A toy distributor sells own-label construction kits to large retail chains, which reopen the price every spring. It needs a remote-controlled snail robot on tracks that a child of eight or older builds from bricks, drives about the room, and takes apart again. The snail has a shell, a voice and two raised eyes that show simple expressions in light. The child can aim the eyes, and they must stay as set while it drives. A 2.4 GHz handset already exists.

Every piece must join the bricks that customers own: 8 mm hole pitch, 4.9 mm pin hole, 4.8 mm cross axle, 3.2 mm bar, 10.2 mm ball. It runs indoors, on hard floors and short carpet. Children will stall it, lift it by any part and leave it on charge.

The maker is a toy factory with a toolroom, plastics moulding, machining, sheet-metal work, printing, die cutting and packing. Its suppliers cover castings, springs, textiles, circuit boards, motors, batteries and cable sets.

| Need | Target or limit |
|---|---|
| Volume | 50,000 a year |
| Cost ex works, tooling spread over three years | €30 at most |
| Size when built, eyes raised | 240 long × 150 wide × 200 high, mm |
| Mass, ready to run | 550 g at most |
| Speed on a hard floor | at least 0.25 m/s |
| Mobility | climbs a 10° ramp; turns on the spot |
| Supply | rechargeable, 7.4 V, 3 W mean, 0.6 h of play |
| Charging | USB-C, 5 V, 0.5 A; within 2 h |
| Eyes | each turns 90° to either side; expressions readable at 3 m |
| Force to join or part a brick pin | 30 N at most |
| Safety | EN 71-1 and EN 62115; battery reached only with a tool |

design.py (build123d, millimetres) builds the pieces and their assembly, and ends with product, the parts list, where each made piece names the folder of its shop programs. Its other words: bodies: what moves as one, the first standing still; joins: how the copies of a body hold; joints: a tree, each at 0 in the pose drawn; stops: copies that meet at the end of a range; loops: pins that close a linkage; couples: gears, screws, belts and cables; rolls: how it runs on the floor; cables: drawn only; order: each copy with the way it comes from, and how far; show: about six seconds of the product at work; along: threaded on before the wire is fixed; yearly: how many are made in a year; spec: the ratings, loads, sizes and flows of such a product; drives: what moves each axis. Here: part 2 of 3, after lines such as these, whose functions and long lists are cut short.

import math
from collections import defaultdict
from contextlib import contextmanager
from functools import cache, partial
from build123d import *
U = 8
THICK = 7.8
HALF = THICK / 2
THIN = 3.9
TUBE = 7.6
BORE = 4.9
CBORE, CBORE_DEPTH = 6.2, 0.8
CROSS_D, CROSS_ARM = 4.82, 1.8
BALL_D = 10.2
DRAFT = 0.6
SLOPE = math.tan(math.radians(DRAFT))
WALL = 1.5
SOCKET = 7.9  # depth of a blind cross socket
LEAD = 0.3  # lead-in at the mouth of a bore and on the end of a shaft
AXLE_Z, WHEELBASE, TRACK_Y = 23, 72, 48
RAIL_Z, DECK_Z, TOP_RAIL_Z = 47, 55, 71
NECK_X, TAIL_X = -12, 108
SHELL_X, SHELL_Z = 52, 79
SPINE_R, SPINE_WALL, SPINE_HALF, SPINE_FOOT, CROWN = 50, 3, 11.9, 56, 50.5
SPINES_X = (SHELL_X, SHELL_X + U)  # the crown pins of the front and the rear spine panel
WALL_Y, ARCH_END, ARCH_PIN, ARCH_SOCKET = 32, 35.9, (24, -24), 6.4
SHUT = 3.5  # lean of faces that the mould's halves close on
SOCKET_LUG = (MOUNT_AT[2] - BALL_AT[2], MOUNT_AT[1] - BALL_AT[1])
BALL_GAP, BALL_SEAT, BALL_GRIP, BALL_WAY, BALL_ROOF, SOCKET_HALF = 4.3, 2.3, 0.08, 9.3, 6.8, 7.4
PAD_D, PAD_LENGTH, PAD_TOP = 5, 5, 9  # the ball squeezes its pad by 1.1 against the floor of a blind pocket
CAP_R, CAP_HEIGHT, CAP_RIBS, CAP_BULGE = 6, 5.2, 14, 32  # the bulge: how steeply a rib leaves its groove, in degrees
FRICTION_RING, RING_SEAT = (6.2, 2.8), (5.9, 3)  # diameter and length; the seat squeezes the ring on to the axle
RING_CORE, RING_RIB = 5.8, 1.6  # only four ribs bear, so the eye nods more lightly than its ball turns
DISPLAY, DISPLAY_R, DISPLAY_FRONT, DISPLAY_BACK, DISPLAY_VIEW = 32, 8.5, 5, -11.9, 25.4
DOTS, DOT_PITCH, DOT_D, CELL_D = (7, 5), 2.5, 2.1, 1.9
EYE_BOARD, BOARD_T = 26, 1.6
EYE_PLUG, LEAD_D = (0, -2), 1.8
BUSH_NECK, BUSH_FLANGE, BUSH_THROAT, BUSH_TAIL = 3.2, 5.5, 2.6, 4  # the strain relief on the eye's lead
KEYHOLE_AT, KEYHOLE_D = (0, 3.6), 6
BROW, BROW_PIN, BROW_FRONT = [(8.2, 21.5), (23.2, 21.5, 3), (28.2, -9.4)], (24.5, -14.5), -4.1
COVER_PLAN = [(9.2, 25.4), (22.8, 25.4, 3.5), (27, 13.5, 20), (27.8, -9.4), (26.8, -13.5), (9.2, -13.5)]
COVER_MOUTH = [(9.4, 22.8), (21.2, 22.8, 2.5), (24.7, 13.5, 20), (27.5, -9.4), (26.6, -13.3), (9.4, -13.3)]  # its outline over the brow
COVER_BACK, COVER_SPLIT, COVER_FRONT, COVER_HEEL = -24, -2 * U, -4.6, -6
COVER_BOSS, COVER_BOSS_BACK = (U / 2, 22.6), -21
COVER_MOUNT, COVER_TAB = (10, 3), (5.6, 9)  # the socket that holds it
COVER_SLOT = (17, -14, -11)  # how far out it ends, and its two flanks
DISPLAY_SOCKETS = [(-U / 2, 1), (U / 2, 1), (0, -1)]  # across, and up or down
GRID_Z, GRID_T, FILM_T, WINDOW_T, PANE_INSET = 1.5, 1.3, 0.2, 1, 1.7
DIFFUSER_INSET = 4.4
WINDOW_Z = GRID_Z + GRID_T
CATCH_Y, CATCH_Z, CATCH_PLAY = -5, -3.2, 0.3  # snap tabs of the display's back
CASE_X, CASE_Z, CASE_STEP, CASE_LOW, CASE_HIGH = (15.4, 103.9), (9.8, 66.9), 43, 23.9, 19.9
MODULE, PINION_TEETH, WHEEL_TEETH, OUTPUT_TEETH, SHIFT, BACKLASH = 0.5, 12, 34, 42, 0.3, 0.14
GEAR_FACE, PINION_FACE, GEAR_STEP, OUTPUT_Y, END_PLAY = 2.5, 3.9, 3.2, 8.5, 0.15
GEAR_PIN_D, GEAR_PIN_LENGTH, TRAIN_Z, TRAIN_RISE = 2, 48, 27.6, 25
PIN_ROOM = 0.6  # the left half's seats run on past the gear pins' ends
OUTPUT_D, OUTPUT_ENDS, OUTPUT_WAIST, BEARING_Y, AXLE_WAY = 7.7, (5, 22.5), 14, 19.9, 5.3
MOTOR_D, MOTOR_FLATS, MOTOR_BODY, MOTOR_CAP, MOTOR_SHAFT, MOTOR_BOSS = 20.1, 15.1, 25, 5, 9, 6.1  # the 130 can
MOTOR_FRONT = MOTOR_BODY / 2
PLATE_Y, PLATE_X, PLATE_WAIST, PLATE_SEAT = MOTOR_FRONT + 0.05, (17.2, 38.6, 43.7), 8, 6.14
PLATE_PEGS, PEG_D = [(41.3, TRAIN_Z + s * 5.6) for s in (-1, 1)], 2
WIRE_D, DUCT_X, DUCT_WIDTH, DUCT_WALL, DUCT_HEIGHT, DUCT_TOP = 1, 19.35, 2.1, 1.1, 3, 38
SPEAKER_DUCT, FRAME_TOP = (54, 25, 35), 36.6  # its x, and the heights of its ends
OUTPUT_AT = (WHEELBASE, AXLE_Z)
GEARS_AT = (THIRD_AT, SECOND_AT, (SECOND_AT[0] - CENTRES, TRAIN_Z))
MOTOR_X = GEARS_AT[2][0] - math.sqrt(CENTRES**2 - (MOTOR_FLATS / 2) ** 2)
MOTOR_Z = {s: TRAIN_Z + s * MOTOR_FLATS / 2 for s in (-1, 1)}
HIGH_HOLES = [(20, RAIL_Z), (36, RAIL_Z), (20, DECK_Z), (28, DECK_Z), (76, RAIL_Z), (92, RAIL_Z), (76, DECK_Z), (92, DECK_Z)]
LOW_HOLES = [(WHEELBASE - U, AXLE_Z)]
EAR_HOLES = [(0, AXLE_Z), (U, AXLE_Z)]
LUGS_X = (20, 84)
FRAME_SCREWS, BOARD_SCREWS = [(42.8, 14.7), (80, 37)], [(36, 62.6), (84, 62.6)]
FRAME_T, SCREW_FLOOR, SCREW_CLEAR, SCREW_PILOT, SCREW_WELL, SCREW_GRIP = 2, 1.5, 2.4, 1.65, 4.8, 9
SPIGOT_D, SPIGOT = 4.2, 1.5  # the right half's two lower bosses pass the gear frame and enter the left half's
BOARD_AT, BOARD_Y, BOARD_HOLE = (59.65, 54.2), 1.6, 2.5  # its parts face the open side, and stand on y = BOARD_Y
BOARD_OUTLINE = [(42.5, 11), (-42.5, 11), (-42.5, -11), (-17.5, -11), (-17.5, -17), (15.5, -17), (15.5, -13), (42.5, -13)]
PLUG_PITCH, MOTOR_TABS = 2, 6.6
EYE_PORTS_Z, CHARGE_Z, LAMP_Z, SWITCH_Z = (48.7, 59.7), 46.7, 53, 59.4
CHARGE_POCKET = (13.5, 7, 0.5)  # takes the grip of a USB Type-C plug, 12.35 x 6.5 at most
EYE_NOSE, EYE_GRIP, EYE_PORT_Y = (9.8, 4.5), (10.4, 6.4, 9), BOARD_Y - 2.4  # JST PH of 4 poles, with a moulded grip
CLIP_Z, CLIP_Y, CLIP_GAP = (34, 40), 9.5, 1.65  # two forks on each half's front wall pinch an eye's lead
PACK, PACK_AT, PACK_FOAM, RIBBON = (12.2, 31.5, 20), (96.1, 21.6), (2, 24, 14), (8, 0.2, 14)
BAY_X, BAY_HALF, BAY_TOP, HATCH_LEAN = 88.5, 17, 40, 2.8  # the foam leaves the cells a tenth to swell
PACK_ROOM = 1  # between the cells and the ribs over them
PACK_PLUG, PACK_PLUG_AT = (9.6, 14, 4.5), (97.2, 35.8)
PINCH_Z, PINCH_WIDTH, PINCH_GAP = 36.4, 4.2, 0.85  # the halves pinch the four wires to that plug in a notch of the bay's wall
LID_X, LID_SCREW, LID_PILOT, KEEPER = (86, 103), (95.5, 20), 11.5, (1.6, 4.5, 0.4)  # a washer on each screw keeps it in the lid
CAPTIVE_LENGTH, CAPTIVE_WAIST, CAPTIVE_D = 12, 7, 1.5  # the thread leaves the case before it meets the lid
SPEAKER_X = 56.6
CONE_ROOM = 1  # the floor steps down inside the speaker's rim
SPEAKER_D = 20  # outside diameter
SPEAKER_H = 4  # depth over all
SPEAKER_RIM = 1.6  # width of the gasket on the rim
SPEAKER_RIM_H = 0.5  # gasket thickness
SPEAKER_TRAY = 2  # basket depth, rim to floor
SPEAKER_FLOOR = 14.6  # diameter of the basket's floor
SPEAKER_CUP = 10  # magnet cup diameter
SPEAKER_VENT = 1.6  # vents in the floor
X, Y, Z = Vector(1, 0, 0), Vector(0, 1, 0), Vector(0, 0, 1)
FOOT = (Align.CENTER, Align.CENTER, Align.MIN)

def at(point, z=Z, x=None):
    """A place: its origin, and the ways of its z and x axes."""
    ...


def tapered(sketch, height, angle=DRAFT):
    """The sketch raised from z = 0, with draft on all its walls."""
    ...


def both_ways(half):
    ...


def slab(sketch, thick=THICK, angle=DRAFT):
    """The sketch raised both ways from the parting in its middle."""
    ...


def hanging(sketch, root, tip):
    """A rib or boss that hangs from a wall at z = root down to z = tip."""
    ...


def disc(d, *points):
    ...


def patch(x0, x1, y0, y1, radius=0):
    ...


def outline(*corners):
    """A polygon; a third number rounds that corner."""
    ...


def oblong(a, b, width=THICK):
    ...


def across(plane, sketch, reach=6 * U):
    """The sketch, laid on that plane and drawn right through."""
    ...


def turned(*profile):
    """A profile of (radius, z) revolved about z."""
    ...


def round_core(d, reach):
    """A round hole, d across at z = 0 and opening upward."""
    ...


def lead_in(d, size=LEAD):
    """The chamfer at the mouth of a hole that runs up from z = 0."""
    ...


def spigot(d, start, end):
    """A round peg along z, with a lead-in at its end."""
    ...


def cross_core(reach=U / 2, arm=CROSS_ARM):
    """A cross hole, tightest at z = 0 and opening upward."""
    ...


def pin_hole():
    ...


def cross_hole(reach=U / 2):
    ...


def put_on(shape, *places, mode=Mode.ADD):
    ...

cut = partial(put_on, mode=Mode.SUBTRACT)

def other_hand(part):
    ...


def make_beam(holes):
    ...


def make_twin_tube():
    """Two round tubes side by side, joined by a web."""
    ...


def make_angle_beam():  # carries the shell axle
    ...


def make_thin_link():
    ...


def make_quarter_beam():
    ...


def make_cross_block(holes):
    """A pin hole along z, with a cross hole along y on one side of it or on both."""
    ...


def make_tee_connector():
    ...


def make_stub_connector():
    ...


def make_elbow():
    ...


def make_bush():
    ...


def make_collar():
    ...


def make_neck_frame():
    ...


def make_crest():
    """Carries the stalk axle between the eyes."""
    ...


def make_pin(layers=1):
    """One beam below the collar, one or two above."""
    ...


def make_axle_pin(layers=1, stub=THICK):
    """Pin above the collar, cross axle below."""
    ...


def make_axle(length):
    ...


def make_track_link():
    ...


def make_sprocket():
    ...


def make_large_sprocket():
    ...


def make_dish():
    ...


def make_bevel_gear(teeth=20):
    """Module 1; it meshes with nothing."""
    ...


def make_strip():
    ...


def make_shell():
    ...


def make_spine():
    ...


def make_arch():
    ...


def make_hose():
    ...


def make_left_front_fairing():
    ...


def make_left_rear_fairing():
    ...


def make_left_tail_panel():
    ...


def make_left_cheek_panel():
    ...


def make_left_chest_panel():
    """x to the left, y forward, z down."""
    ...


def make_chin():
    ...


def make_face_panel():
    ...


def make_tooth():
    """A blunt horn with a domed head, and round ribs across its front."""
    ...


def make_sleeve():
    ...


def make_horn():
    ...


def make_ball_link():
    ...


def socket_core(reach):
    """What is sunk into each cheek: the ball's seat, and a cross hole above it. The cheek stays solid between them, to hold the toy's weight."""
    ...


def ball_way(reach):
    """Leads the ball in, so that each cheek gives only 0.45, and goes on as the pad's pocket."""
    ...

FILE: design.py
def make_ball_socket():
    """The ball's centre is the origin: x forward, y up."""
    w, (x, y), lug = SOCKET_HALF, SOCKET_LUG, RING_SEAT[0] + 2.3
    with BuildPart() as p:
        put_on(slab(patch(-w, w, -U, 2 * U), U, 1))
        extrude(Plane.YZ * oblong((0, 0), (U, 0)), U, both=True, mode=Mode.INTERSECT)
        heel = [(1, y + 1), (0, y + 4.6), (-1.6, y + 4.6)]  # stops the eye when it is tipped back
        stem = outline((-3.6, U + 1), (3, U + 1), (3, y - 3), (x, y), *heel, (-3.6, 14, 6)) + disc(lug, SOCKET_LUG)
        add(slab(stem, THICK - 0.2, 1))
        cut(both_ways(hanging(outline((-BALL_GAP, -6), (BALL_GAP, -6), (BALL_GAP, BALL_ROOF, 3.6), (-BALL_GAP, BALL_ROOF, 3.6)), U, 0)))
        cut(both_ways(round_core(3.4, U)), (-0.6, 14.6))  # cores the stem
        cut(socket_core(U), at((0, 0, 0), X, -Z), at((0, 0, 0), -X, Z))
        Sphere((BALL_D - BALL_GRIP) / 2, rotation=(0, 90, 0), mode=Mode.SUBTRACT)
        cut(ball_way(U), at((0, 0, 0), -Y))
        cut(both_ways(round_core(BORE, U)), SOCKET_LUG)
        cut(round_core(RING_SEAT[0], U), (*SOCKET_LUG, HALF - RING_SEAT[1]))
    return p.part


def make_ribbed_cap():
    """A dome on a blind cross socket. Its fine ribs fan out from its two sides, and fade toward the rim so that it leaves the mould."""
    step = 180 / CAP_RIBS
    with BuildPart() as p:
        for tilt in range(-75, 76, 25):
            size = math.cos(math.radians(tilt))
            grooves = [Vector(CAP_R * math.cos(math.radians(k * step)), CAP_HEIGHT * math.sin(math.radians(k * step))) * size for k in range(CAP_RIBS + 1)]
            with BuildSketch(Plane.YZ.offset(CAP_R * math.sin(math.radians(tilt)))):
                with BuildLine():
                    for k, (a, b) in enumerate(zip(grooves, grooves[1:])):
                        bulge = min(CAP_BULGE, step * (min(k, CAP_RIBS - 1 - k) + 0.5) - 1)
                        SagittaArc(b, a, (b - a).length / 2 * math.tan(math.radians(bulge / 2)))
                    Line(grooves[-1], grooves[0])
                make_face()
        loft()
        cut(cross_core(U), at((0, 0, THIN), -Z))
    return p.part


def make_friction_pad():
    with BuildPart() as p:
        add(slab(disc(PAD_D), PAD_LENGTH))
        chamfer(p.faces().filter_by(Plane.XY).edges(), LEAD)
    return p.part


def make_friction_ring():
    with BuildPart() as p:
        with BuildSketch(mode=Mode.PRIVATE) as plan:
            for angle in (-45, 45):
                Rectangle(U, RING_RIB, rotation=angle)
            Circle(FRICTION_RING[0] / 2, mode=Mode.INTERSECT)
            Circle(RING_CORE / 2)
        add(slab(plan.sketch, FRICTION_RING[1]))
        cut(cross_hole())
    return p.part


def make_left_eye_brow():
    with BuildPart() as p:
        put_on(slab(outline(*BROW, (26.8, -13.5), (23.4, -12.5), (23.8, -7), (20.2, 18, 2), (8.2, 18)), THIN), (0, 0, -THIN / 2))
        put_on(slab(disc(THICK)), (*BROW_PIN, -HALF))
        cut(pin_hole(), (*BROW_PIN, -HALF))
    return p.part


def cover_room():
    _, (corner, _, _), (knee, height, _), (x, y), *_ = COVER_MOUTH
    roof = BROW[0][1] + 0.1
    return hanging(outline((0, roof), (corner - 0.4, roof, 2), (knee - 0.9, height, 18), (x - 1.6, y + 0.2), (25.2, -13), (25.2, -20), (0, -20)), 0, COVER_BACK + WALL)


def cover_slot(reach):
    end, rear, front = COVER_SLOT
    with BuildPart() as p:
        put_on(tapered(patch(COVER_PLAN[0][0] - 0.6, end, -front, -rear), reach, -DRAFT), at((0, COVER_BOSS[1], 0), Y))
    return p.part


def make_left_eye_cover():
    """Drawn in the eye's own axes. Its roof and flank slope forward on to the brow."""
    start, (x, y), top, tip = COVER_PLAN[0][0], COVER_BOSS, BROW[0][1], BROW[2][1]
    split, brow, face = COVER_SPLIT, BROW_FRONT - THIN - 0.1, COVER_SPLIT + THIN
    side = [(-20, split), (COVER_HEEL - 4, split), (COVER_HEEL, COVER_BACK), (4 * U, COVER_BACK), (4 * U, 0), (top + 0.3, 0), (top + 0.1, brow), (tip, brow), (tip - 0.1, face), (-20, face)]
    with BuildPart() as p:
        for plan, z in ((COVER_PLAN, split), (COVER_MOUTH, COVER_FRONT)):
            with BuildSketch(Plane.XY.offset(z)):
                add(outline(*plan))
        loft()
        add(hanging(outline(*COVER_PLAN) + patch(COVER_TAB[0], start + 1, COVER_PLAN[-1][1], COVER_TAB[1]), split, COVER_BACK))
        add(across(Plane.YZ, outline(*side)), mode=Mode.INTERSECT)
        cut(cover_room())
        cut(tapered(oblong((start + 2, top + 1.9), (COVER_MOUTH[1][0], top + 1.9), 1.4), 6.4), (0, 0, COVER_BACK))  # cores the roof
        put_on(tapered(disc(TUBE, COVER_BOSS) + outline((x, top + 0.3), (start + 1, top + 0.3), (start + 1, y + 1.4), (x + 1.4, y + 3.4)), THIN), (0, 0, split))
        put_on(turned((0, split), (TUBE / 2 - 0.25, split), (TUBE / 2 - 0.3, COVER_BOSS_BACK, 0.8), (0, COVER_BOSS_BACK)), COVER_BOSS)
        cut(cover_slot(U))
        put_on(tapered(disc(TUBE, COVER_MOUNT), face - COVER_BACK - WALL), (0, 0, COVER_BACK + WALL))
        put_on(tapered(disc(TUBE, BROW_PIN), THIN), (0, 0, split))
        cut(cross_hole(U), (*COVER_MOUNT, split), (*COVER_BOSS, split))
        cut(cross_core(), (*BROW_PIN, split))
    return p.part


def display_plan(inset):
    half = DISPLAY / 2 - inset
    return patch(-half, half, -half, half, DISPLAY_R - inset)


def display_notches():
    """Ways for the back's sockets through the wall of the case."""
    return [tapered(patch(-half, half, *sorted((s * 12, s * 18))), U, 3).moved(Pos(0, 0, DISPLAY_BACK)) for half, s in ((8.4, 1), (4.4, -1))]


def make_display_case():
    with BuildPart() as p:
        put_on(tapered(display_plan(0), DISPLAY_FRONT - DISPLAY_BACK), (0, 0, DISPLAY_BACK))
        fillet(p.faces().sort_by(Axis.Z)[-1].edges(), 0.7)
        cut(tapered(display_plan(1.4), WINDOW_Z + WINDOW_T - DISPLAY_BACK), (0, 0, DISPLAY_BACK))
        extrude(display_plan((DISPLAY - DISPLAY_VIEW) / 2), U, mode=Mode.SUBTRACT)
        cut(display_notches())
        with Locations((0, CATCH_Y, CATCH_Z - CATCH_PLAY + 1)):  # snap windows
            Box(2 * DISPLAY, 5, 2, mode=Mode.SUBTRACT)
    return p.part


def make_display_window():
    with BuildPart() as p:
        extrude(display_plan(PANE_INSET), WINDOW_T)
    return p.part


def make_light_grid():
    """Keeps each LED's light in its own cell, whose mouth is the dot."""
    with BuildPart() as p:
        extrude(display_plan(PANE_INSET), GRID_T)
        extrude(display_plan(PANE_INSET) - display_plan(4.2), -GRID_Z)
        extrude(Plane.XY.offset(-GRID_Z) * (display_plan(PANE_INSET) - display_plan(2.8)), -1.2)
        with GridLocations(DOT_PITCH, DOT_PITCH, *DOTS):
            Cone(CELL_D / 2, DOT_D / 2, GRID_T, align=FOOT, mode=Mode.SUBTRACT)
    return p.part


def make_diffuser():  # stuck on the back of the light grid
    with BuildPart() as p:
        extrude(display_plan(DIFFUSER_INSET), FILM_T)
    return p.part


def make_eye_board():
    with BuildPart() as p:
        extrude(display_plan((DISPLAY - EYE_BOARD) / 2), BOARD_T)
    return p.part


def catch_blade(s):
    """What a snap tab is cut from; its edges lean, since the mould shuts on them."""
    return tapered(patch(*sorted((s * (DISPLAY / 2 - 3.2), s * (DISPLAY / 2 + 1))), CATCH_Y - 2.7, CATCH_Y + 2.7), 11, SHUT).moved(Pos(Z=DISPLAY_BACK))


def make_display_back():
    floor, edge = DISPLAY_BACK + WALL, DISPLAY / 2 - 1.55
    with BuildPart() as p:
        extrude(Plane.XY.offset(DISPLAY_BACK) * display_plan(1.55), WALL)
        for half, s in ((7.9, 1), (3.9, -1)):
            put_on(tapered(patch(-half, half, *sorted((s * 7, s * DISPLAY / 2))), THICK), (0, 0, DISPLAY_BACK))
        for s in (-1, 1):
            put_on(tapered(disc(7), THICK), (s * COVER_MOUNT[0], COVER_MOUNT[1], DISPLAY_BACK))
            cut(cross_hole(), (s * COVER_MOUNT[0], COVER_MOUNT[1], DISPLAY_BACK + HALF))
            put_on(tapered(disc(2), -BOARD_T - floor), (s * 10.4, 10.4, floor), (s * 10.4, -10.4, floor))  # posts on the board
            with BuildPart() as tab:
                add(catch_blade(s))
                hook = [(edge - 2, floor), (edge, floor), (edge - 0.1, CATCH_Z), (edge + 0.45, CATCH_Z), (edge + 0.45, CATCH_Z + 0.3), (edge - 0.3, -1.7), (edge - 2, -1.7)]
                extrude(Plane.XZ * outline(*[(s * x, z) for x, z in hook]), 2 * U, both=True, mode=Mode.INTERSECT)
        for x, s in DISPLAY_SOCKETS:
            cut(cross_core(U), at((x, s * (DISPLAY / 2 - SOCKET), -U), s * Y))
        keyhole = disc(KEYHOLE_D, KEYHOLE_AT) + oblong(EYE_PLUG, KEYHOLE_AT, BUSH_THROAT) + disc(BUSH_NECK + 0.1, EYE_PLUG)
        extrude(keyhole, -2 * U, mode=Mode.SUBTRACT)  # the plug passes its wide end, and the lead's bush clicks into the other
    return p.part


# ---- Drive unit. Case halves and gear frame: x rearward, y up, z outward from the split.


def case_body(inset):
    with BuildPart() as p:
        add(tapered(patch(CASE_X[0] + inset, CASE_X[1] - inset, CASE_Z[0] + inset, CASE_Z[1] - inset, 2.4 - inset), CASE_LOW - inset))
        step, shelf = CASE_STEP - inset, CASE_HIGH - inset
        extrude(Plane.YZ * outline((step, shelf), (step - 0.1, shelf + U), (80, shelf + U), (80, shelf)), 120, mode=Mode.SUBTRACT)
        if inset == WALL:  # the room's corners are round
            fillet(p.edges().filter_by_position(Axis.Z, shelf - 0.1, CASE_LOW), WALL / 2)
        with BuildPart():  # the well under the speaker's cone
            add(tapered(patch(*CASE_X, CASE_Z[0] - CONE_ROOM + inset, CASE_Z[0] + 2), SPEAKER_D))
            add(across(Plane.XZ, disc(SPEAKER_D - 2 * (SPEAKER_RIM - WALL + inset), (SPEAKER_X, 0))), mode=Mode.INTERSECT)
    return p.part


def charge_pocket():
    """Sinks the rear wall round the charging port. Its flanks lean where the mould's halves close, and its floor has plain draft."""
    high, wide, deep = CHARGE_POCKET
    with BuildPart() as p:
        add(tapered(patch(CASE_X[1] - 2, CASE_X[1] + 2, CHARGE_Z - high / 2, CHARGE_Z + high / 2), wide / 2, SHUT))
        add(tapered(patch(CASE_X[1] - deep, CASE_X[1] + U, *CASE_Z), U), mode=Mode.INTERSECT)
    return p.part


def case_openings(s):
    """Notches at the split: the pack's hatch, the speaker slots, and the ports for the eyes, the charger, its lamp and the switch."""
    hatch = tapered(patch(BAY_X - 0.5, LID_X[1], CASE_Z[0] - 2, CASE_Z[0] + 2.6), BAY_HALF, HATCH_LEAN)
    slots = [tapered(patch(SPEAKER_X + x - 1, SPEAKER_X + x + 1, CASE_Z[0] - 2, CASE_Z[0] + 2), 6, SHUT) for x in (-4.8, -1.6, 1.6, 4.8)]
    ports = [(CASE_X[0], z, EYE_NOSE[0] + 0.2, EYE_NOSE[1] + 0.2, EYE_PORT_Y) for z in EYE_PORTS_Z]
    ports += [(CASE_X[1], CHARGE_Z, 9.4, 3.7, 0), (CASE_X[1], LAMP_Z, 1.2, 2.4, 0.4), (CASE_X[1], SWITCH_Z, 5, 3, BOARD_Y - 2.2)]
    return [hatch, charge_pocket(), *slots, *[tapered(patch(x - 2, x + 2, z - high / 2, z + high / 2), wide / 2 + s * y) for x, z, high, wide, y in ports]]


def case_ear():
    """Reaches forward to carry the idler's axle."""
    return outline((-HALF, AXLE_Z - HALF, 3.8), (CASE_X[0] + 1, AXLE_Z - 5.5), (CASE_X[0] + 1, AXLE_Z + 5.5), (-HALF, AXLE_Z + HALF, 3.8))


def gear_lane(k):
    """How far out the wheel of the output gear (0) or of a compound gear (1 to 3) begins."""
    return OUTPUT_Y + k * GEAR_STEP


def screw_bosses(s):
    """Each screw boss of a half: its place, how far out its tip is, and where the screw's hole begins."""
    tip, board = FRAME_T / 2, -BOARD_Y if s < 0 else BOARD_Y + BOARD_T
    return [(point, tip, tip + SPIGOT + 0.1 if s < 0 else -tip - SPIGOT) for point in FRAME_SCREWS] + [(point, board, max(board, -0.4)) for point in BOARD_SCREWS]


def lid_pilot(reach):
    """The pilot hole of a lid screw, and the room that its thread comes back into."""
    with BuildPart() as p:
        add(round_core(SCREW_PILOT - 0.1, reach))
        put_on(round_core(SCREW_CLEAR, reach), (0, 0, LID_PILOT - CAPTIVE_WAIST + WALL))
    return p.part.moved(at((LID_SCREW[0], CASE_Z[0] + LID_PILOT, LID_SCREW[1]), -Y))


def case_half(s):
    """s = -1: the left half, with the screws' heads; s = 1: the right half, with the pilot holes and the top lugs."""
    low, high, thrust = CASE_LOW - 1, CASE_HIGH - 1, OUTPUT_ENDS[1] + END_PLAY
    room = PIN_ROOM if s < 0 else 0
    with BuildPart() as p:
        add(case_body(0))
        cut(case_body(WALL))
        with BuildPart() as fittings:
            add(hanging(disc(8.2, *HIGH_HOLES), high, CASE_HIGH - THICK))
            add(hanging(disc(7.2, *LOW_HOLES), low, CASE_LOW - THICK + CBORE_DEPTH + 0.05))
            add(hanging(disc(11, OUTPUT_AT), low, BEARING_Y))
            for k, point in enumerate(GEARS_AT, 1):
                add(hanging(disc(4.6, point), low, gear_lane(k) + GEAR_FACE + END_PLAY))
            for span in ((CASE_Z[0] + 1, 13.8), (40.5, CASE_STEP + 1)):  # stops for the motor plate
                add(hanging(patch(34.3, 35.7, *span), low, PLATE_Y + WALL + 0.1))
            roof = PACK_AT[1] + PACK[2] / 2 + PACK_ROOM
            add(hanging(patch(BAY_X - WALL, BAY_X, CASE_Z[0] + 1, BAY_TOP), low, 0))
            add(hanging(patch(BAY_X - 1, PACK_AT[0] - 2.8, roof, roof + WALL), low, U))
            add(hanging(patch(LID_SCREW[0] - 2.3, LID_SCREW[0] + 2.3, CASE_Z[0] + 1, CASE_Z[0] + LID_PILOT + WALL), low, BAY_HALF))
            for x in (SPEAKER_X - SPEAKER_D / 2 - 0.65, SPEAKER_X + SPEAKER_D / 2 + 0.65):
                add(hanging(patch(x - 0.55, x + 0.55, CASE_Z[0] + 1, CASE_Z[0] + 2.5), low, 0))
            if s > 0:  # backs the board where its plugs are pushed on
                add(hanging(patch(50, 51.4, 39.5, CASE_STEP + 1), low, BOARD_Y + BOARD_T))
            x, y = FRAME_SCREWS[0]  # the lowest boss is tied to the floor
            add(hanging(patch(x - 3, x + 3, CASE_Z[0] + 1, y - 1.6), low, FRAME_T / 2))
            add(case_body(WALL / 2), mode=Mode.INTERSECT)
        for (x, y), tip, mouth in screw_bosses(s):
            add(hanging(disc(7.2 if s < 0 else 4.8 if y > CASE_STEP else 5.8, (x, y)), high if y > CASE_STEP else low, max(tip, 0)))
            if y > CASE_STEP and s > 0:
                add(hanging(patch(x - 0.8, x + 0.8, y, CASE_Z[1] - 1), high, tip + 0.5))
            elif s > 0:
                put_on(spigot(SPIGOT_D, tip, mouth), (x, y))
            elif y > CASE_STEP:
                add(hanging(disc(5.2, (x, y)), 0, tip))  # reaches past the split to the board
            else:
                way = (Vector(x, y) - Vector(FRAME_SCREWS[0])) * 0.005  # the far seat is a short slot toward the near one
                cut(tapered(oblong(tuple(-way)[:2], tuple(way)[:2], SPIGOT_D + 0.1) if way.length else disc(SPIGOT_D + 0.1), mouth - tip), (x, y, tip))
                cut(lead_in(SPIGOT_D + 0.1, 0.4), (x, y, tip))
        put_on(tapered(disc(4.6, *GEARS_AT), WALL + room), (0, 0, CASE_LOW))  # these deepen the gear pins' seats
        put_on(slab(case_ear()), (0, 0, CASE_LOW - HALF))
        cut(tapered(patch(CASE_X[0] - 3, CASE_X[0] - 0.2, AXLE_Z - 3.2, AXLE_Z + 3.2, 1), THICK - 2), (0, 0, CASE_LOW - THICK - 0.1))  # cores out the ear's root
        wall, slot, seat = CASE_X[0], CASE_X[0] - CLIP_GAP, CLIP_Y - LEAD_D / 2 - 0.1
        for y in CLIP_Z:
            with BuildPart():
                add(tapered(patch(slot - 1.4, wall + 0.8, y - 0.8, y + 0.8), seat + 4.5))
                fork = outline((slot, seat), (wall + 2, seat), (wall + 2, seat + 5), (slot - 0.6, seat + 5), (slot, seat + 3.5))
                extrude(Plane.XZ.offset(-y) * fork, 1, both=True, mode=Mode.SUBTRACT)
        cut(case_openings(s))
        cut(pin_hole(), *[(*point, CASE_HIGH - HALF) for point in HIGH_HOLES], *[(*point, CASE_LOW - HALF) for point in LOW_HOLES + EAR_HOLES])
        cut(round_core(OUTPUT_D + 0.2, thrust - BEARING_Y), at((*OUTPUT_AT, thrust), -Z))
        cut(round_core(AXLE_WAY, U), (*OUTPUT_AT, thrust))
        cut(lead_in(OUTPUT_D + 0.26, 0.5), (*OUTPUT_AT, BEARING_Y))
        for k, point in enumerate(GEARS_AT, 1):
            bore = GEAR_PIN_D - 0.03 if s > 0 else GEAR_PIN_D + 0.1
            extrude(Plane.XY.offset(GEAR_PIN_LENGTH / 2 + room) * disc(bore, point), -10 - room, mode=Mode.SUBTRACT)
            cut(lead_in(bore, 0.5), (*point, gear_lane(k) + GEAR_FACE + END_PLAY))
        for point, _, mouth in screw_bosses(s):
            floor = mouth + (SCREW_FLOOR if s < 0 else SCREW_GRIP)
            cut(round_core(SCREW_WELL if s < 0 else SCREW_CLEAR, CASE_LOW + 1), (*point, floor))
            cut(round_core(SCREW_CLEAR if s < 0 else SCREW_PILOT - 0.1, 10), at((*point, floor), -Z))
        cut(lid_pilot(2 * U))
        if s > 0:
            cut(tapered(patch(BAY_X - 2 * WALL, BAY_X + WALL, PINCH_Z - PINCH_WIDTH / 2, PINCH_Z + PINCH_WIDTH / 2), PINCH_GAP))
        for x in LUGS_X if s > 0 else ():
            add(slab(oblong((x, TOP_RAIL_Z), (x + U, TOP_RAIL_Z))))
            add(tapered(patch(x - 1, x + U + 1, CASE_Z[1] - 0.6, CASE_Z[1] + 0.8), HALF))
            cut(pin_hole(), (x, TOP_RAIL_Z), (x + U, TOP_RAIL_Z))
    return p.part


def make_left_case():
    return case_half(-1)


def make_right_case():
    return other_hand(case_half(1))


def make_gear_frame():
    """Stands in the split: the inner bearing of the output gears and of two pins, and the posts for the motor plates."""
    front, (duct, start, end) = PLATE_PEGS[0][0] - 2.2, SPEAKER_DUCT
    with BuildPart() as p:
        plan = outline((front, 15), (45, 15), (49, 17), (78, 17, 3), (83, 34), (80, FRAME_TOP), (front, FRAME_TOP, 2)) + disc(6.4, FRAME_SCREWS[0]) + disc(7, FRAME_SCREWS[1])
        extrude(plan, FRAME_T / 2, both=True)
        extrude(disc(SPIGOT_D + 0.1, *FRAME_SCREWS), U, both=True, mode=Mode.SUBTRACT)
        bearings = [(OUTPUT_AT, 10.6, OUTPUT_D + 0.1, OUTPUT_Y)] + [(point, 4.6, GEAR_PIN_D + 0.04, gear_lane(k) - PINION_FACE) for k, point in enumerate(GEARS_AT[:2], 1)]
        for point, outside, bore, face in bearings:
            add(slab(disc(outside, point), 2 * (face - END_PLAY)))
            cut(both_ways(round_core(bore, 2 * U)), point)
            cut(lead_in(bore + 2 * SLOPE * face), *[at((*point, s * (face - END_PLAY)), -s * Z) for s in (-1, 1)])
        add(slab(disc(4, *PLATE_PEGS), 2 * PLATE_Y))
        put_on(both_ways(spigot(PEG_D + 0.04, 0, PLATE_Y + WALL)), *PLATE_PEGS)
        for s in (-1, 1):  # the duct for the speaker's wires
            x = duct + s * (DUCT_WIDTH + DUCT_WALL) / 2
            extrude(patch(x - DUCT_WALL / 2, x + DUCT_WALL / 2, start, end), FRAME_T / 2 + DUCT_HEIGHT)
    return p.part

def make_motor_plate():
    """Seats the nose of one motor and the tail of the other, and holds the first gear pin at its distance from the nose.
    y runs from between the motors toward the one whose tail it seats. Its walls keep that motor's wires from the gears."""
    (front, corner, rear), high, notch = PLATE_X, MOTOR_FLATS, TRAIN_Z - DUCT_TOP
    inner, outer, mouth, fence = DUCT_X + DUCT_WIDTH / 2, DUCT_X - DUCT_WIDTH / 2, 2.6, 4.6
    pin, pegs = (GEARS_AT[2][0], 0), [(x, z - TRAIN_Z) for x, z in PLATE_PEGS]
    with BuildPart() as p:
        back = [(corner, high, 1), (corner, PLATE_WAIST + 1), (rear, PLATE_WAIST, 1.5)]
        extrude(outline((front, high, 1), *back, *[(x, -y, *r) for x, y, *r in back[::-1]], (inner + 0.2, -high), (inner + 0.2, notch), (front, notch)), WALL)
        with BuildSketch(Plane.XY.offset(WALL)):
            add(patch(front, outer, notch, mouth))
            add(outline((inner, notch), (inner, mouth), (inner + 3, fence + DUCT_WALL), (corner - 0.6, fence + DUCT_WALL), (corner - 0.6, fence), (inner + 3.4, fence), (inner + DUCT_WALL, mouth - 0.4), (inner + DUCT_WALL, notch)))
        extrude(amount=DUCT_HEIGHT)
        for d, points in ((PLATE_SEAT, [(MOTOR_X, z - TRAIN_Z) for z in MOTOR_Z.values()]), (GEAR_PIN_D + 0.03, [pin]), (PEG_D, pegs)):
            extrude(disc(d, *points), WALL, mode=Mode.SUBTRACT)
            cut(lead_in(d), *points)
        cut(lead_in(GEAR_PIN_D + 0.03), at((*pin, WALL), -Z))
        for x in (MOTOR_X - MOTOR_TABS, MOTOR_X + MOTOR_TABS):  # for the terminals
            extrude(patch(x - 0.6, x + 0.6, high / 2 - 1.3, high / 2 + 1.3), WALL, mode=Mode.SUBTRACT)
    return p.part


def make_battery_lid():
    length, screw = LID_X[1] - LID_X[0], LID_SCREW[0] - sum(LID_X) / 2
    with BuildPart() as p:
        extrude(patch(-length / 2, length / 2, 0.3 - CASE_LOW, CASE_LOW - 0.3, 2), -WALL)
        x = PACK_AT[0] - sum(LID_X) / 2
        for s in (-1, 1):  # two ribs carry the pack, with its ribbon between them
            extrude(patch(*sorted((x + s * 4.4, x + s * 5.6)), -15.8, 15.8), PACK_AT[1] - PACK[2] / 2 - CASE_Z[0])
        for d, depth in ((SCREW_CLEAR, U), (KEEPER[1] + 0.3, KEEPER[2] + 0.1)):
            extrude(disc(d, (screw, LID_SCREW[1]), (screw, -LID_SCREW[1])), -depth, mode=Mode.SUBTRACT)
    return p.part


def spur(teeth, shift):
    """Involute teeth of 20 degrees, each flank one arc; a tooth points along x."""
    pitch, pressure = MODULE * teeth / 2, math.radians(20)
    base, tip, root = pitch * math.cos(pressure), pitch + MODULE * (1 + shift), pitch - MODULE * (1.25 - shift)
    involute = lambda r: math.tan(math.acos(base / r)) - math.acos(base / r)
    half = (MODULE * (math.pi / 2 + 2 * shift * math.tan(pressure)) - BACKLASH / 2) / (2 * pitch) + involute(pitch)
    start = max(base, root + 0.1)

    def flank(r, k, side):
        a = 2 * math.pi * k / teeth + side * (half - involute(max(r, start)))
        return r * math.cos(a), r * math.sin(a)

    with BuildSketch() as s:
        with BuildLine():
            for k in range(teeth):
                for side in (-1, 1):
                    ThreePointArc(*[flank(r, k, side) for r in (start, (start + tip) / 2, tip)])
                Line(flank(tip, k, -1), flank(tip, k, 1))
                Polyline(flank(start, k, 1), flank(root, k, 1), flank(root, k + 1, -1), flank(start, k + 1, -1))
        make_face()
    return s.sketch


def make_pinion():
    with BuildPart() as p:
        extrude(spur(PINION_TEETH, SHIFT), PINION_FACE)
        grooves = disc(GEAR_PIN_D + 0.3) & (patch(-2, 2, -0.4, 0.4) + patch(-0.4, 0.4, -2, 2))  # leave four ribs that crush on the shaft
        extrude(disc(GEAR_PIN_D - 0.07) + grooves, PINION_FACE, mode=Mode.SUBTRACT)
        cut(lead_in(GEAR_PIN_D - 0.07), Pos(), at((0, 0, PINION_FACE), -Z))
    return p.part


def make_compound_gear():
    with BuildPart() as p:
        extrude(spur(WHEEL_TEETH, -SHIFT), GEAR_FACE)
        extrude(spur(PINION_TEETH, SHIFT), -PINION_FACE)
        cut(both_ways(round_core(GEAR_PIN_D + 0.1, U)))
        cut(lead_in(GEAR_PIN_D + 0.16), (0, 0, -PINION_FACE), at((0, 0, GEAR_FACE), -Z))
    return p.part


def make_output_gear():
    """Its hub runs in the gear frame and in the case, and grips the axle at a waist, as a bush does."""
    (start, end), r = [y - OUTPUT_Y for y in OUTPUT_ENDS], OUTPUT_D / 2
    with BuildPart() as p:
        extrude(spur(OUTPUT_TEETH, -SHIFT), GEAR_FACE)
        add(turned((0, start), (r - 0.35, start), (r - 0.03, start + LEAD), (r, 0), (r + 0.09, GEAR_FACE), (r - 0.02, end - LEAD), (r - 0.32, end), (0, end)))
        cut(cross_hole(10), (0, 0, OUTPUT_WAIST - OUTPUT_Y))
        cut(lead_in(CROSS_D + 0.18), at((0, 0, end), -Z))
    return p.part


def make_main_board():
    with BuildPart() as p:
        extrude(outline(*[(*corner, 1) for corner in BOARD_OUTLINE]), BOARD_T)
        extrude(disc(BOARD_HOLE, *[(x - BOARD_AT[0], z - BOARD_AT[1]) for x, z in BOARD_SCREWS]), BOARD_T, mode=Mode.SUBTRACT)
    return p.part


# ---- Bought parts


def make_motor():
    can = lambda less: disc(MOTOR_D - less) & patch(-MOTOR_D, MOTOR_D, (less - MOTOR_FLATS) / 2, (MOTOR_FLATS - less) / 2)
    with BuildPart() as p:
        extrude(can(0), MOTOR_CAP - MOTOR_BODY)
        fillet(p.faces().sort_by(Axis.Z)[-1].edges(), 0.9)
        extrude(can(1), -MOTOR_BODY)
        extrude(disc(MOTOR_BOSS), 1.6)
        extrude(disc(MOTOR_BOSS), -MOTOR_BODY - 1.5)
        with Locations((-MOTOR_TABS, 0, -MOTOR_BODY), (MOTOR_TABS, 0, -MOTOR_BODY)):  # terminals
            Box(0.4, 2, 6)
        Cylinder(1.02, 5.2, mode=Mode.SUBTRACT)
    return p.part


def make_motor_shaft():
    with BuildPart() as p:
        add(turned((0, -2.5), (1, -2.5), (1, MOTOR_SHAFT - 0.2), (0.8, MOTOR_SHAFT), (0, MOTOR_SHAFT)))
    return p.part


def make_capacitor():
    with BuildPart() as p:
        Cylinder(1.8, 1.6)
        Cylinder(0.25, 2 * MOTOR_TABS - 0.4, rotation=(0, 90, 0))
    return p.part


def make_block(size):
    with BuildPart() as p:
        Box(*size)
    return p.part


def make_gear_pin():
    with BuildPart() as p:
        Cylinder(GEAR_PIN_D / 2, GEAR_PIN_LENGTH)
        chamfer(p.edges().filter_by(GeomType.CIRCLE), 0.2)
    return p.part


def make_pack():
    with BuildPart() as p:
        Box(*PACK)
        fillet(p.edges().filter_by(Axis.Y), 2)
    return p.part


def make_speaker_basket():
    a, b, g = SPEAKER_D / 2 - SPEAKER_RIM - 0.8, SPEAKER_FLOOR / 2, -SPEAKER_RIM_H
    with BuildPart() as basket:
        with BuildSketch(Plane.XZ):  # 0.5 mm sheet, pressed to a tray with a flat rim
            with BuildLine():
                Polyline((0, -SPEAKER_TRAY), (b, -SPEAKER_TRAY), (a, g), (SPEAKER_D / 2, g), (SPEAKER_D / 2, g - 0.5), (a + 0.5, g - 0.5), (b + 0.4, -SPEAKER_TRAY - 0.5), (0, -SPEAKER_TRAY - 0.5), close=True)
            make_face()
        revolve(axis=Axis.Z)
        with PolarLocations((SPEAKER_CUP + SPEAKER_FLOOR) / 4, 6):
            Cylinder(SPEAKER_VENT / 2, 100, mode=Mode.SUBTRACT)
        with Locations((0, 0, -SPEAKER_H)):
            Cylinder(SPEAKER_CUP / 2, SPEAKER_H - SPEAKER_TRAY, align=(Align.CENTER, Align.CENTER, Align.MIN))  # the magnet in its cup
        fillet(basket.edges().group_by(Axis.Z)[0], 0.5)
    return basket.part


def make_speaker_cone():
    a, g, c = SPEAKER_D / 2 - SPEAKER_RIM, -SPEAKER_RIM_H, SPEAKER_CUP * 0.36
    roll, low = 0.07 * SPEAKER_D, -SPEAKER_TRAY + 0.6
    with BuildPart() as cone:
        with BuildSketch(Plane.XZ):  # rim, roll, cone and dome: one curve drawn twice, 0.25 mm apart
            with BuildLine():
                for up in (0, 0.25):
                    Line((a - 0.02, g + up), (a - 0.8, g + up))
                    ThreePointArc((a - 0.8, g + up), (a - 0.8 - roll / 2, g + up + 0.1 * roll), (a - 0.8 - roll, g + up))
                    Line((a - 0.8 - roll, g + up), (c, low + up))
                    ThreePointArc((c, low + up), (c / 2, low + up + 0.19 * c), (0, low + up + 0.25 * c))
                Line((a - 0.02, g), (a - 0.02, g + 0.25))
                Line((0, low + 0.25 * c), (0, low + 0.25 * c + 0.25))
            make_face()
        revolve(axis=Axis.Z)
    return cone.part


def make_speaker_gasket():
    with BuildPart() as gasket:
        Cylinder(SPEAKER_D / 2, SPEAKER_RIM_H, align=(Align.CENTER, Align.CENTER, Align.MAX))
        Cylinder(SPEAKER_D / 2 - SPEAKER_RIM, SPEAKER_RIM_H, align=(Align.CENTER, Align.CENTER, Align.MAX), mode=Mode.SUBTRACT)
    return gasket.part


def make_speaker_terminals():
    wide = (SPEAKER_FLOOR - SPEAKER_CUP) / 2 - 0.6
    with BuildPart() as terminals:
        with Locations((0, -(SPEAKER_FLOOR + SPEAKER_CUP) / 4, -SPEAKER_TRAY - 0.5)):
            Box(SPEAKER_CUP * 0.38, wide, 0.6, align=(Align.CENTER, Align.CENTER, Align.MAX))
        with Locations((-SPEAKER_CUP * 0.1, -(SPEAKER_FLOOR + SPEAKER_CUP) / 4, -SPEAKER_TRAY - 1.1), (SPEAKER_CUP * 0.1, -(SPEAKER_FLOOR + SPEAKER_CUP) / 4, -SPEAKER_TRAY - 1.1)):
            Cylinder(min(wide, SPEAKER_CUP * 0.2) * 0.4, 0.2, align=(Align.CENTER, Align.CENTER, Align.MAX))  # solder
    return terminals.part


def make_screw(length=9.5, waist=0):
    neck = [(1.1, -waist), (CAPTIVE_D / 2, -waist), (CAPTIVE_D / 2, 0)] if waist else [(1.1, 0)]
    tip = [(0.75, -length), (1.1, 0.8 - length)] if waist else [(0.2, -length), (1.1, 1.76 - length)]
    with BuildPart() as p:
        add(turned((0, -length), *tip, *neck, (2.1, 0), (2.1, 1.06), (1.4, 1.83), (0, 1.83)))
    return p.part


def make_keeper():
    with BuildPart() as p:
        extrude(disc(KEEPER[1]) - disc(KEEPER[0]), KEEPER[2])
    return p.part


def make_ribbon():
    """Stuck on both ends of the pack; its tail lies folded under it."""
    (wide, t, tail), y, z = RIBBON, PACK[1] / 2, PACK[2] / 2
    with BuildPart() as p:
        with BuildSketch(Plane.YZ):
            add(patch(-y - t, y + t, -z - t, z - 2) - patch(-y, y, -z, z))
            add(patch(-1, 0, -z - 3 * t, -z) + patch(-1, tail, -z - 4 * t, -z - 2 * t))
        extrude(amount=wide / 2, both=True)
    return p.part


def make_lead_bush():
    """Moulded on the eye's lead; z = 0 is the outside of the display's back."""
    r, neck, flange, inside = LEAD_D / 2, BUSH_NECK / 2, BUSH_FLANGE / 2, WALL + 0.05
    with BuildPart() as p:
        add(turned((r, -BUSH_TAIL), (r + 0.5, -BUSH_TAIL), (neck + 0.3, -1), (flange, -1), (flange, 0), (neck, 0), (neck, inside), (flange, inside), (flange, inside + 1.2), (r, inside + 1.2)))
    return p.part


def make_eye_plug():
    """What stands outside its socket; z = 0 is the outside of the case."""
    wide, high, length = EYE_GRIP
    with BuildPart() as p:
        extrude(patch(-wide / 2, wide / 2, -high / 2, high / 2, 1), length)
        extrude(patch(-EYE_NOSE[0] / 2, EYE_NOSE[0] / 2, -EYE_NOSE[1] / 2, EYE_NOSE[1] / 2), -WALL - 0.2)
        Cylinder(LEAD_D / 2, 3 * U, mode=Mode.SUBTRACT)
    return p.part


# ---- The pieces of the right side that mirror the left


def make_right_front_fairing():
    return other_hand(make_left_front_fairing())


def make_right_rear_fairing():
    return other_hand(make_left_rear_fairing())


def make_right_tail_panel():
    return other_hand(make_left_tail_panel())


def make_right_cheek_panel():
    return other_hand(make_left_cheek_panel())


def make_right_chest_panel():
    return other_hand(make_left_chest_panel())


def make_right_eye_brow():
    return other_hand(make_left_eye_brow())


def make_right_eye_cover():
    return other_hand(make_left_eye_cover())


# ---- The kit: each piece's shape, folder, material and colour

ABS, POM, PC, NYLON = "ABS", "acetal (POM)", "PC", "PA6"
COLOURS = {"White": "#ececee", "Grey": "#85878a", "Dark": "#47484a", "Black": "#1a1a1b", "Lime": "#78c41e", "Green": "#12a02e", "Yellow": "#f0d67c", "Gold": "#dcc76a", "Orange": "#dd7420", "Red": "#c8282e", "Blue": "#1c6c9c"}
SHAPES, PIECES = {}, {}


def made(name, make, *colours, material=ABS, finish=None, folder=None):
    """One moulding, in one finish or in several colours."""
    folder = folder or name.lower().replace(" ", "_")
    SHAPES[folder] = cache(make)
    for colour in colours or [None]:
        PIECES[f"{colour} {name}" if colour else name] = {"folder": folder, "material": material, "finish": f"{COLOURS[colour or finish]} plastic" if (colour or finish) in COLOURS else finish}


def handed(name, make_left, make_right, finish):
    made(f"Left {name}", make_left, finish=finish)
    made(f"Right {name}", make_right, finish=finish)


def bought(name, make, sold_as, **facts):
    SHAPES[name] = cache(make)
    PIECES[name] = {"bought": sold_as, **facts}


for n, colours in {1: ("White", "Lime", "Black"), 2: ("White",), 3: ("Black",), 4: ("White",), 5: ("White", "Black"), 6: ("White",), 7: ("White", "Lime"), 10: ("Black", "Lime")}.items():
    made(f"beam {n}", partial(make_beam, n), *colours)
for n, colours in {2: ("Black", "Red", "Orange"), 3: ("Black", "Grey"), 4: ("Black", "Grey"), 7: ("Grey",), 13: ("Black",)}.items():
    made(f"axle {n}", partial(make_axle, n), *colours, material=POM)
made("pin", make_pin, "Black", "Lime", material=POM)
made("long pin", partial(make_pin, 2), "Blue", material=POM)
made("axle pin", make_axle_pin, "Blue", "Dark", material=POM)
made("long axle pin", partial(make_axle_pin, 2, ARCH_SOCKET - 0.1), "Black", "Blue", material=POM)
made("short axle pin", partial(make_axle_pin, 1, THIN), "Blue", "Dark", material=POM)
made("cross block 2", partial(make_cross_block, 2), "White", "Grey")
made("cross block 3", partial(make_cross_block, 3), "Lime", "Grey")
made("bush", make_bush, "White", "Grey")
made("collar", make_collar, "White", "Orange")
made("elbow", make_elbow, "White", "Grey")
made("sprocket", make_sprocket, "Yellow")
made("Track sprocket", make_sprocket, finish="White", folder="sprocket")
made("Angle beam", make_angle_beam, finish="Black")
made("Thin link", make_thin_link, finish="Grey")
made("Quarter beam", make_quarter_beam, finish="White")
made("Tee connector", make_tee_connector, finish="Lime")
made("Stub connector", make_stub_connector, finish="White")
made("Neck frame", make_neck_frame, finish="Dark")
made("Crest", make_crest, finish="White")
made("Track link", make_track_link, material=POM, finish="Dark")
made("Large sprocket", make_large_sprocket, finish="Green")
made("Wheel dish", make_dish, material=PC, finish="clear")
made("Clear bevel gear", make_bevel_gear, material=PC, finish="clear")
made("Ribbed cap", make_ribbed_cap, finish="Grey")
made("Side strip", make_strip, material=PC, finish="White")
made("Shell panel", make_shell, material=PC, finish="clear #48b010 plastic")
made("Spine panel", make_spine, finish="Lime")
made("Twin tube", make_twin_tube, finish="Lime")
made("Arch panel", make_arch, finish="White")
made("Face panel", make_face_panel, finish="White")
made("Chin panel", make_chin, finish="Dark")
made("Serrated tooth", make_tooth, finish="Grey")
made("Feeler sleeve", make_sleeve, finish="Grey")
made("Feeler horn", make_horn, material="TPE", finish="Orange")
made("Ball link", make_ball_link, finish="Grey")
made("Ball socket", make_ball_socket, material=PC, finish="Grey")
made("Friction pad", make_friction_pad, material="TPE", finish="Grey")
made("Friction ring", make_friction_ring, material="TPE", finish="Grey")
handed("front fairing", make_left_front_fairing, make_right_front_fairing, "White")
handed("rear fairing", make_left_rear_fairing, make_right_rear_fairing, "White")
handed("tail panel", make_left_tail_panel, make_right_tail_panel, "Dark")
handed("cheek panel", make_left_cheek_panel, make_right_cheek_panel, "Gold")
handed("chest panel", make_left_chest_panel, make_right_chest_panel, "Dark")
handed("eye brow", make_left_eye_brow, make_right_eye_brow, "Grey")
handed("eye cover", make_left_eye_cover, make_right_eye_cover, "White")
made("Display case", make_display_case, finish="Grey")
made("Display window", make_display_window, material=PC, finish="clear black")
made("Light grid", make_light_grid, finish="Black")
made("Display back", make_display_back, finish="Grey")
made("Diffuser", make_diffuser, material="PET", finish="#f4f010 plastic")
made("Eye board", make_eye_board, material="FR4", finish="black")
made("Left case", make_left_case, finish="Black")
made("Right case", make_right_case, finish="Black")
made("Gear frame", make_gear_frame, finish="Black")
made("Motor plate", make_motor_plate, finish="Black")
made("Battery lid", make_battery_lid, finish="Black")
made("Motor pinion", make_pinion, material=POM, finish="White")
made("Compound gear", make_compound_gear, material=NYLON, finish="White")
made("Output gear", make_output_gear, material=POM, finish="Orange")
made("Main board", make_main_board, material="FR4", finish="green")
MOTOR = "small brushed DC motor 130, 6 V, 12500 rpm"
bought("Motor", make_motor, MOTOR, material="steel", finish="zinc steel", grams=16.6)
bought("Motor shaft", make_motor_shaft, MOTOR, material="steel", finish="steel", grams=0.27)
bought("Motor capacitor", make_capacitor, "ceramic suppression capacitor 100 nF 50 V, leaded", material="ceramic", finish="#d8a030 plastic", grams=0.1)
bought("Gear pin", make_gear_pin, "ground steel shaft 2 x 48", material="steel", finish="steel", grams=1.2)
bought("Battery pack", make_pack, "lithium polymer battery pack 2S 602030, 7.4 V 0.3 Ah, 10C, with protection board, thermistor and cell tap", material="lithium polymer", finish="#3a6fc0 plastic", grams=16)
bought("Pack foam", partial(make_block, PACK_FOAM), "self-adhesive foam pad 24 x 14 x 2", material="EVA foam", finish="black", grams=0.05)
bought("Pull ribbon", make_ribbon, "self-adhesive polyester pull ribbon, 8 wide", material="polyester fabric", finish="red", grams=0.1, flexible=True)
bought("Pack plug", partial(make_block, PACK_PLUG), "keyed wire-to-wire plug and socket, 4 poles, 2 mm pitch, 2 A", material="nylon", finish="white", grams=0.7)
SPEAKER = "small loudspeaker 20 x 4, 8 ohm, 0.5 W"
bought("Speaker basket", make_speaker_basket, SPEAKER, material="zinc steel", finish="zinc steel", grams=2.4)
bought("Speaker cone", make_speaker_cone, SPEAKER, material="paper or polyester film", finish="black", grams=0.08, flexible=True)
bought("Speaker gasket", make_speaker_gasket, SPEAKER, material="grey board", finish="grey", grams=0.04)
bought("Speaker terminals", make_speaker_terminals, SPEAKER, material="epoxy board with solder pads", finish="green", grams=0.01)
bought("Ribbed hose", make_hose, "corrugated PE hose 7 x 108", material="LDPE", finish="#a9aaae plastic", grams=1.4, flexible=True)
bought("Case screw", make_screw, "TAPPING 2.2x9.5")
CAPTIVE_THREAD = {"male": True, "d": 2.2, "pitch": -0.8, "from": [0, 0, -CAPTIVE_WAIST], "to": [0, 0, -CAPTIVE_LENGTH]}
bought("Lid screw", partial(make_screw, CAPTIVE_LENGTH, CAPTIVE_WAIST), "captive pan-head tapping screw 2.2 x 12, waisted, blunt", material="steel", finish="zinc steel", grams=0.35, threads=[CAPTIVE_THREAD])
bought("Retaining washer", make_keeper, "push-on retaining washer for a 2.2 screw, 1.6 x 4.5 x 0.4", material="PA6", finish="white plastic", grams=0.01, flexible=True)
bought("Lead bush", make_lead_bush, "strain relief bush, moulded on a 1.8 lead", material="TPE", finish="black rubber", grams=0.1)
bought("Eye plug", make_eye_plug, "keyed plug JST PH, 4 poles, with moulded grip", material="PVC", finish="black plastic", grams=0.8)

# ---- The build, step by step: where each copy goes, from which way, and what it snaps or presses into

PLACES, BODIES, JOINS, STEPS = defaultdict(list), defaultdict(list, frame=[]), [], [[]]
SIDES = {-1: "Left", 1: "Right"}


def put(piece, place, way=None, snap=(), press=(), body="frame", travel=30, path=None):
    PLACES[piece].append(place)
    copy = f"{piece}-{len(PLACES[piece])}"
    BODIES[body].append(copy)
    JOINS.extend([copy, other, kind] for kind, others in (("snap", snap), ("press", press)) for other in others)
    move = {"path": [list(leg) for leg in path]} if path else {} if way is None else {"from": list(way), "travel": travel}
    STEPS[-1].append({"put": [copy], **move})
    return copy


def as_one(unit):
    """The parts of a bought unit go in together."""
    del STEPS[-1][1 - len(unit) :]
    STEPS[-1][-1]["put"] = unit


@contextmanager
def group(name, way, travel=40):
    """What is built aside first, and then fitted as one."""
    STEPS.append([])
    yield
    steps = STEPS.pop()
    STEPS[0].append({"group": name, "steps": steps})
    STEPS[-1].append({"put": ["@" + name], "from": list(way), "travel": travel})


def side(s, x, y, z):
    """Facing outward on the left (s = -1) or the right."""
    return at((x, s * y, z), s * Y, -s * X)


def front(x, y, z):
    return at((x, y, z), -X, -Y)


def tooth_phase(angle, teeth, at_point, partner, partner_teeth):
    """The angle at which a partner gear meshes with this one."""
    line = math.degrees(math.atan2(partner[1] - at_point[1], partner[0] - at_point[0]))
    return line + 180 + (180 - (angle - line) * teeth) / partner_teeth


def build_drive_unit():
    """The right half lies open side up, and everything is laid in from above."""
    right = put("Right case", side(1, 0, 0, 0))
    speaker = [put(f"Speaker {part}", at((SPEAKER_X, 0, CASE_Z[0] + WALL + 0.1), -Z, -X), -Y) for part in ("gasket", "basket", "cone", "terminals")]
    as_one(speaker)
    JOINS.append([speaker[0], right, "glue"])
    for x, z in GEARS_AT:
        put("Gear pin", at((x, 0, z), Y), -Y, press=[right], travel=60)

    def place(s, point, y, angle=0):
        return at((point[0], s * y, point[1]), s * Y, X.rotate(Axis.Y, -angle))

    axes, angles, gears = {s: (OUTPUT_AT, *GEARS_AT, (MOTOR_X, MOTOR_Z[s])) for s in SIDES}, {s: [0] for s in SIDES}, {s: [None] * 5 for s in SIDES}
    for s in SIDES:
        for k, (last, point) in enumerate(zip(axes[s], axes[s][1:])):
            angles[s].append(tooth_phase(angles[s][-1], WHEEL_TEETH if k else OUTPUT_TEETH, last, point, PINION_TEETH))

    def stack(s):
        for k in range(4)[::-s]:
            piece, body = ("Compound gear", f"gear {k}") if k else ("Output gear", "drive")
            gears[s][k] = put(piece, place(s, axes[s][k], gear_lane(k), angles[s][k]), -Y, body=f"{SIDES[s]} {body}", travel=50)

    stack(1)
    with group("motor set", -Y, 60):
        frame = put("Gear frame", side(-1, 0, 0, 0))
        put("Motor plate", at((0, PLATE_Y, TRAIN_Z), Y), Y, press=[frame])
        motors = {}
        for s, name in SIDES.items():
            motors[s] = [put(piece, place(s, axes[s][4], MOTOR_FRONT), -Y, body=body, travel=45) for piece, body in (("Motor", "frame"), ("Motor shaft", f"{name} rotor"))]
            as_one(motors[s])
        put("Motor plate", at((0, -PLATE_Y, TRAIN_Z), -Y), -Y, press=[frame])
        for s, (can, shaft) in motors.items():  # each pinion is pressed flush with the end of its shaft
            gears[s][4] = put("Motor pinion", place(s, axes[s][4], MOTOR_FRONT + MOTOR_SHAFT - PINION_FACE, angles[s][4]), s * Y, press=[shaft], body=f"{SIDES[s]} rotor")
            JOINS.append([put("Motor capacitor", place(s, axes[s][4], -MOTOR_FRONT - 2.45), -s * Y), can, "solder"])
    put("Main board", at((BOARD_AT[0], BOARD_Y + BOARD_T, BOARD_AT[1]), -Y), -Y, travel=40)  # its four inner plugs go on now, from above, and the pack's wires are laid in their notch
    stack(-1)
    left = put("Left case", side(-1, 0, 0, 0), -Y, travel=50)
    for (x, z), _, mouth in screw_bosses(-1):
        put("Case screw", at((x, -mouth - SCREW_FLOOR, z), -Y), -Y, travel=40)
    put("Pack plug", at((PACK_PLUG_AT[0], 0, PACK_PLUG_AT[1])), -Z, travel=40)
    with group("pack", -Z):
        pack = put("Battery pack", at((PACK_AT[0], 0, PACK_AT[1])))
        JOINS.append([put("Pack foam", at((PACK_AT[0] - (PACK[0] + PACK_FOAM[0]) / 2, 0, PACK_AT[1])), -X), pack, "glue"])
        JOINS.append([put("Pull ribbon", at((PACK_AT[0], 0, PACK_AT[1])), -Z), pack, "glue"])
    with group("lid", -Z):
        put("Battery lid", at((sum(LID_X) / 2, 0, CASE_Z[0])))
        for s in SIDES:
            put("Lid screw", at((LID_SCREW[0], s * LID_SCREW[1], CASE_Z[0] - WALL), -Z), -Z)
            put("Retaining washer", at((LID_SCREW[0], s * LID_SCREW[1], CASE_Z[0] - KEEPER[2] - 0.1)), Z, travel=2 * U)
    return {-1: left, 1: right}, gears


def build_back(case):
    """Top rails on the case's lugs, the spine between them, and the beams for the shell axle."""
    z, feet = TOP_RAIL_Z, (SPINES_X[0] - SPINE_FOOT, SPINES_X[1] + SPINE_FOOT)
    pins = [[put("Blue long pin", at((x + dx, -4, z), Y), -Y, snap=[case[1]]) for dx in (0, U)] for x in LUGS_X]

    def pair(s):
        return [put("Lime beam 7", at((NECK_X, s * U, z), Y), s * Y, snap=pins[0]), put("Lime beam 10", at((feet[1], s * U, z), Y, -X), s * Y, snap=pins[1])]

    rails = {-1: pair(-1)}
    for held, x, rail in zip(pins, feet, rails[-1]):
        held.append(put("Blue long pin", at((x, -4, z), Y), Y, snap=[rail]))
    spines = [put("Spine panel", side(s, x, 0, SHELL_Z), Y, snap=held[-1:]) for s, x, held in zip(SIDES, SPINES_X, pins)]
    rails[1] = pair(1)
    crown = [put("Blue long pin", at((x, -4, SHELL_Z + CROWN), Y), -Y, snap=[spine]) for x, spine in zip(SPINES_X, spines)]
    rear = {}
    for s in SIDES:
        out = s * Y
        rear[s], *bridge = [put("Black pin", at((x, s * 12, z), Y), out, snap=rails[s][1:]) for x in (TAIL_X, SHELL_X, SHELL_X + 2 * U)]
        put("Angle beam", at((SHELL_X, s * 16, z), -Y), out, snap=bridge)
        put("Twin tube", at((SPINES_X[0], s * U, SHELL_Z + CROWN), Y), out, snap=crown)
    return rails, rear
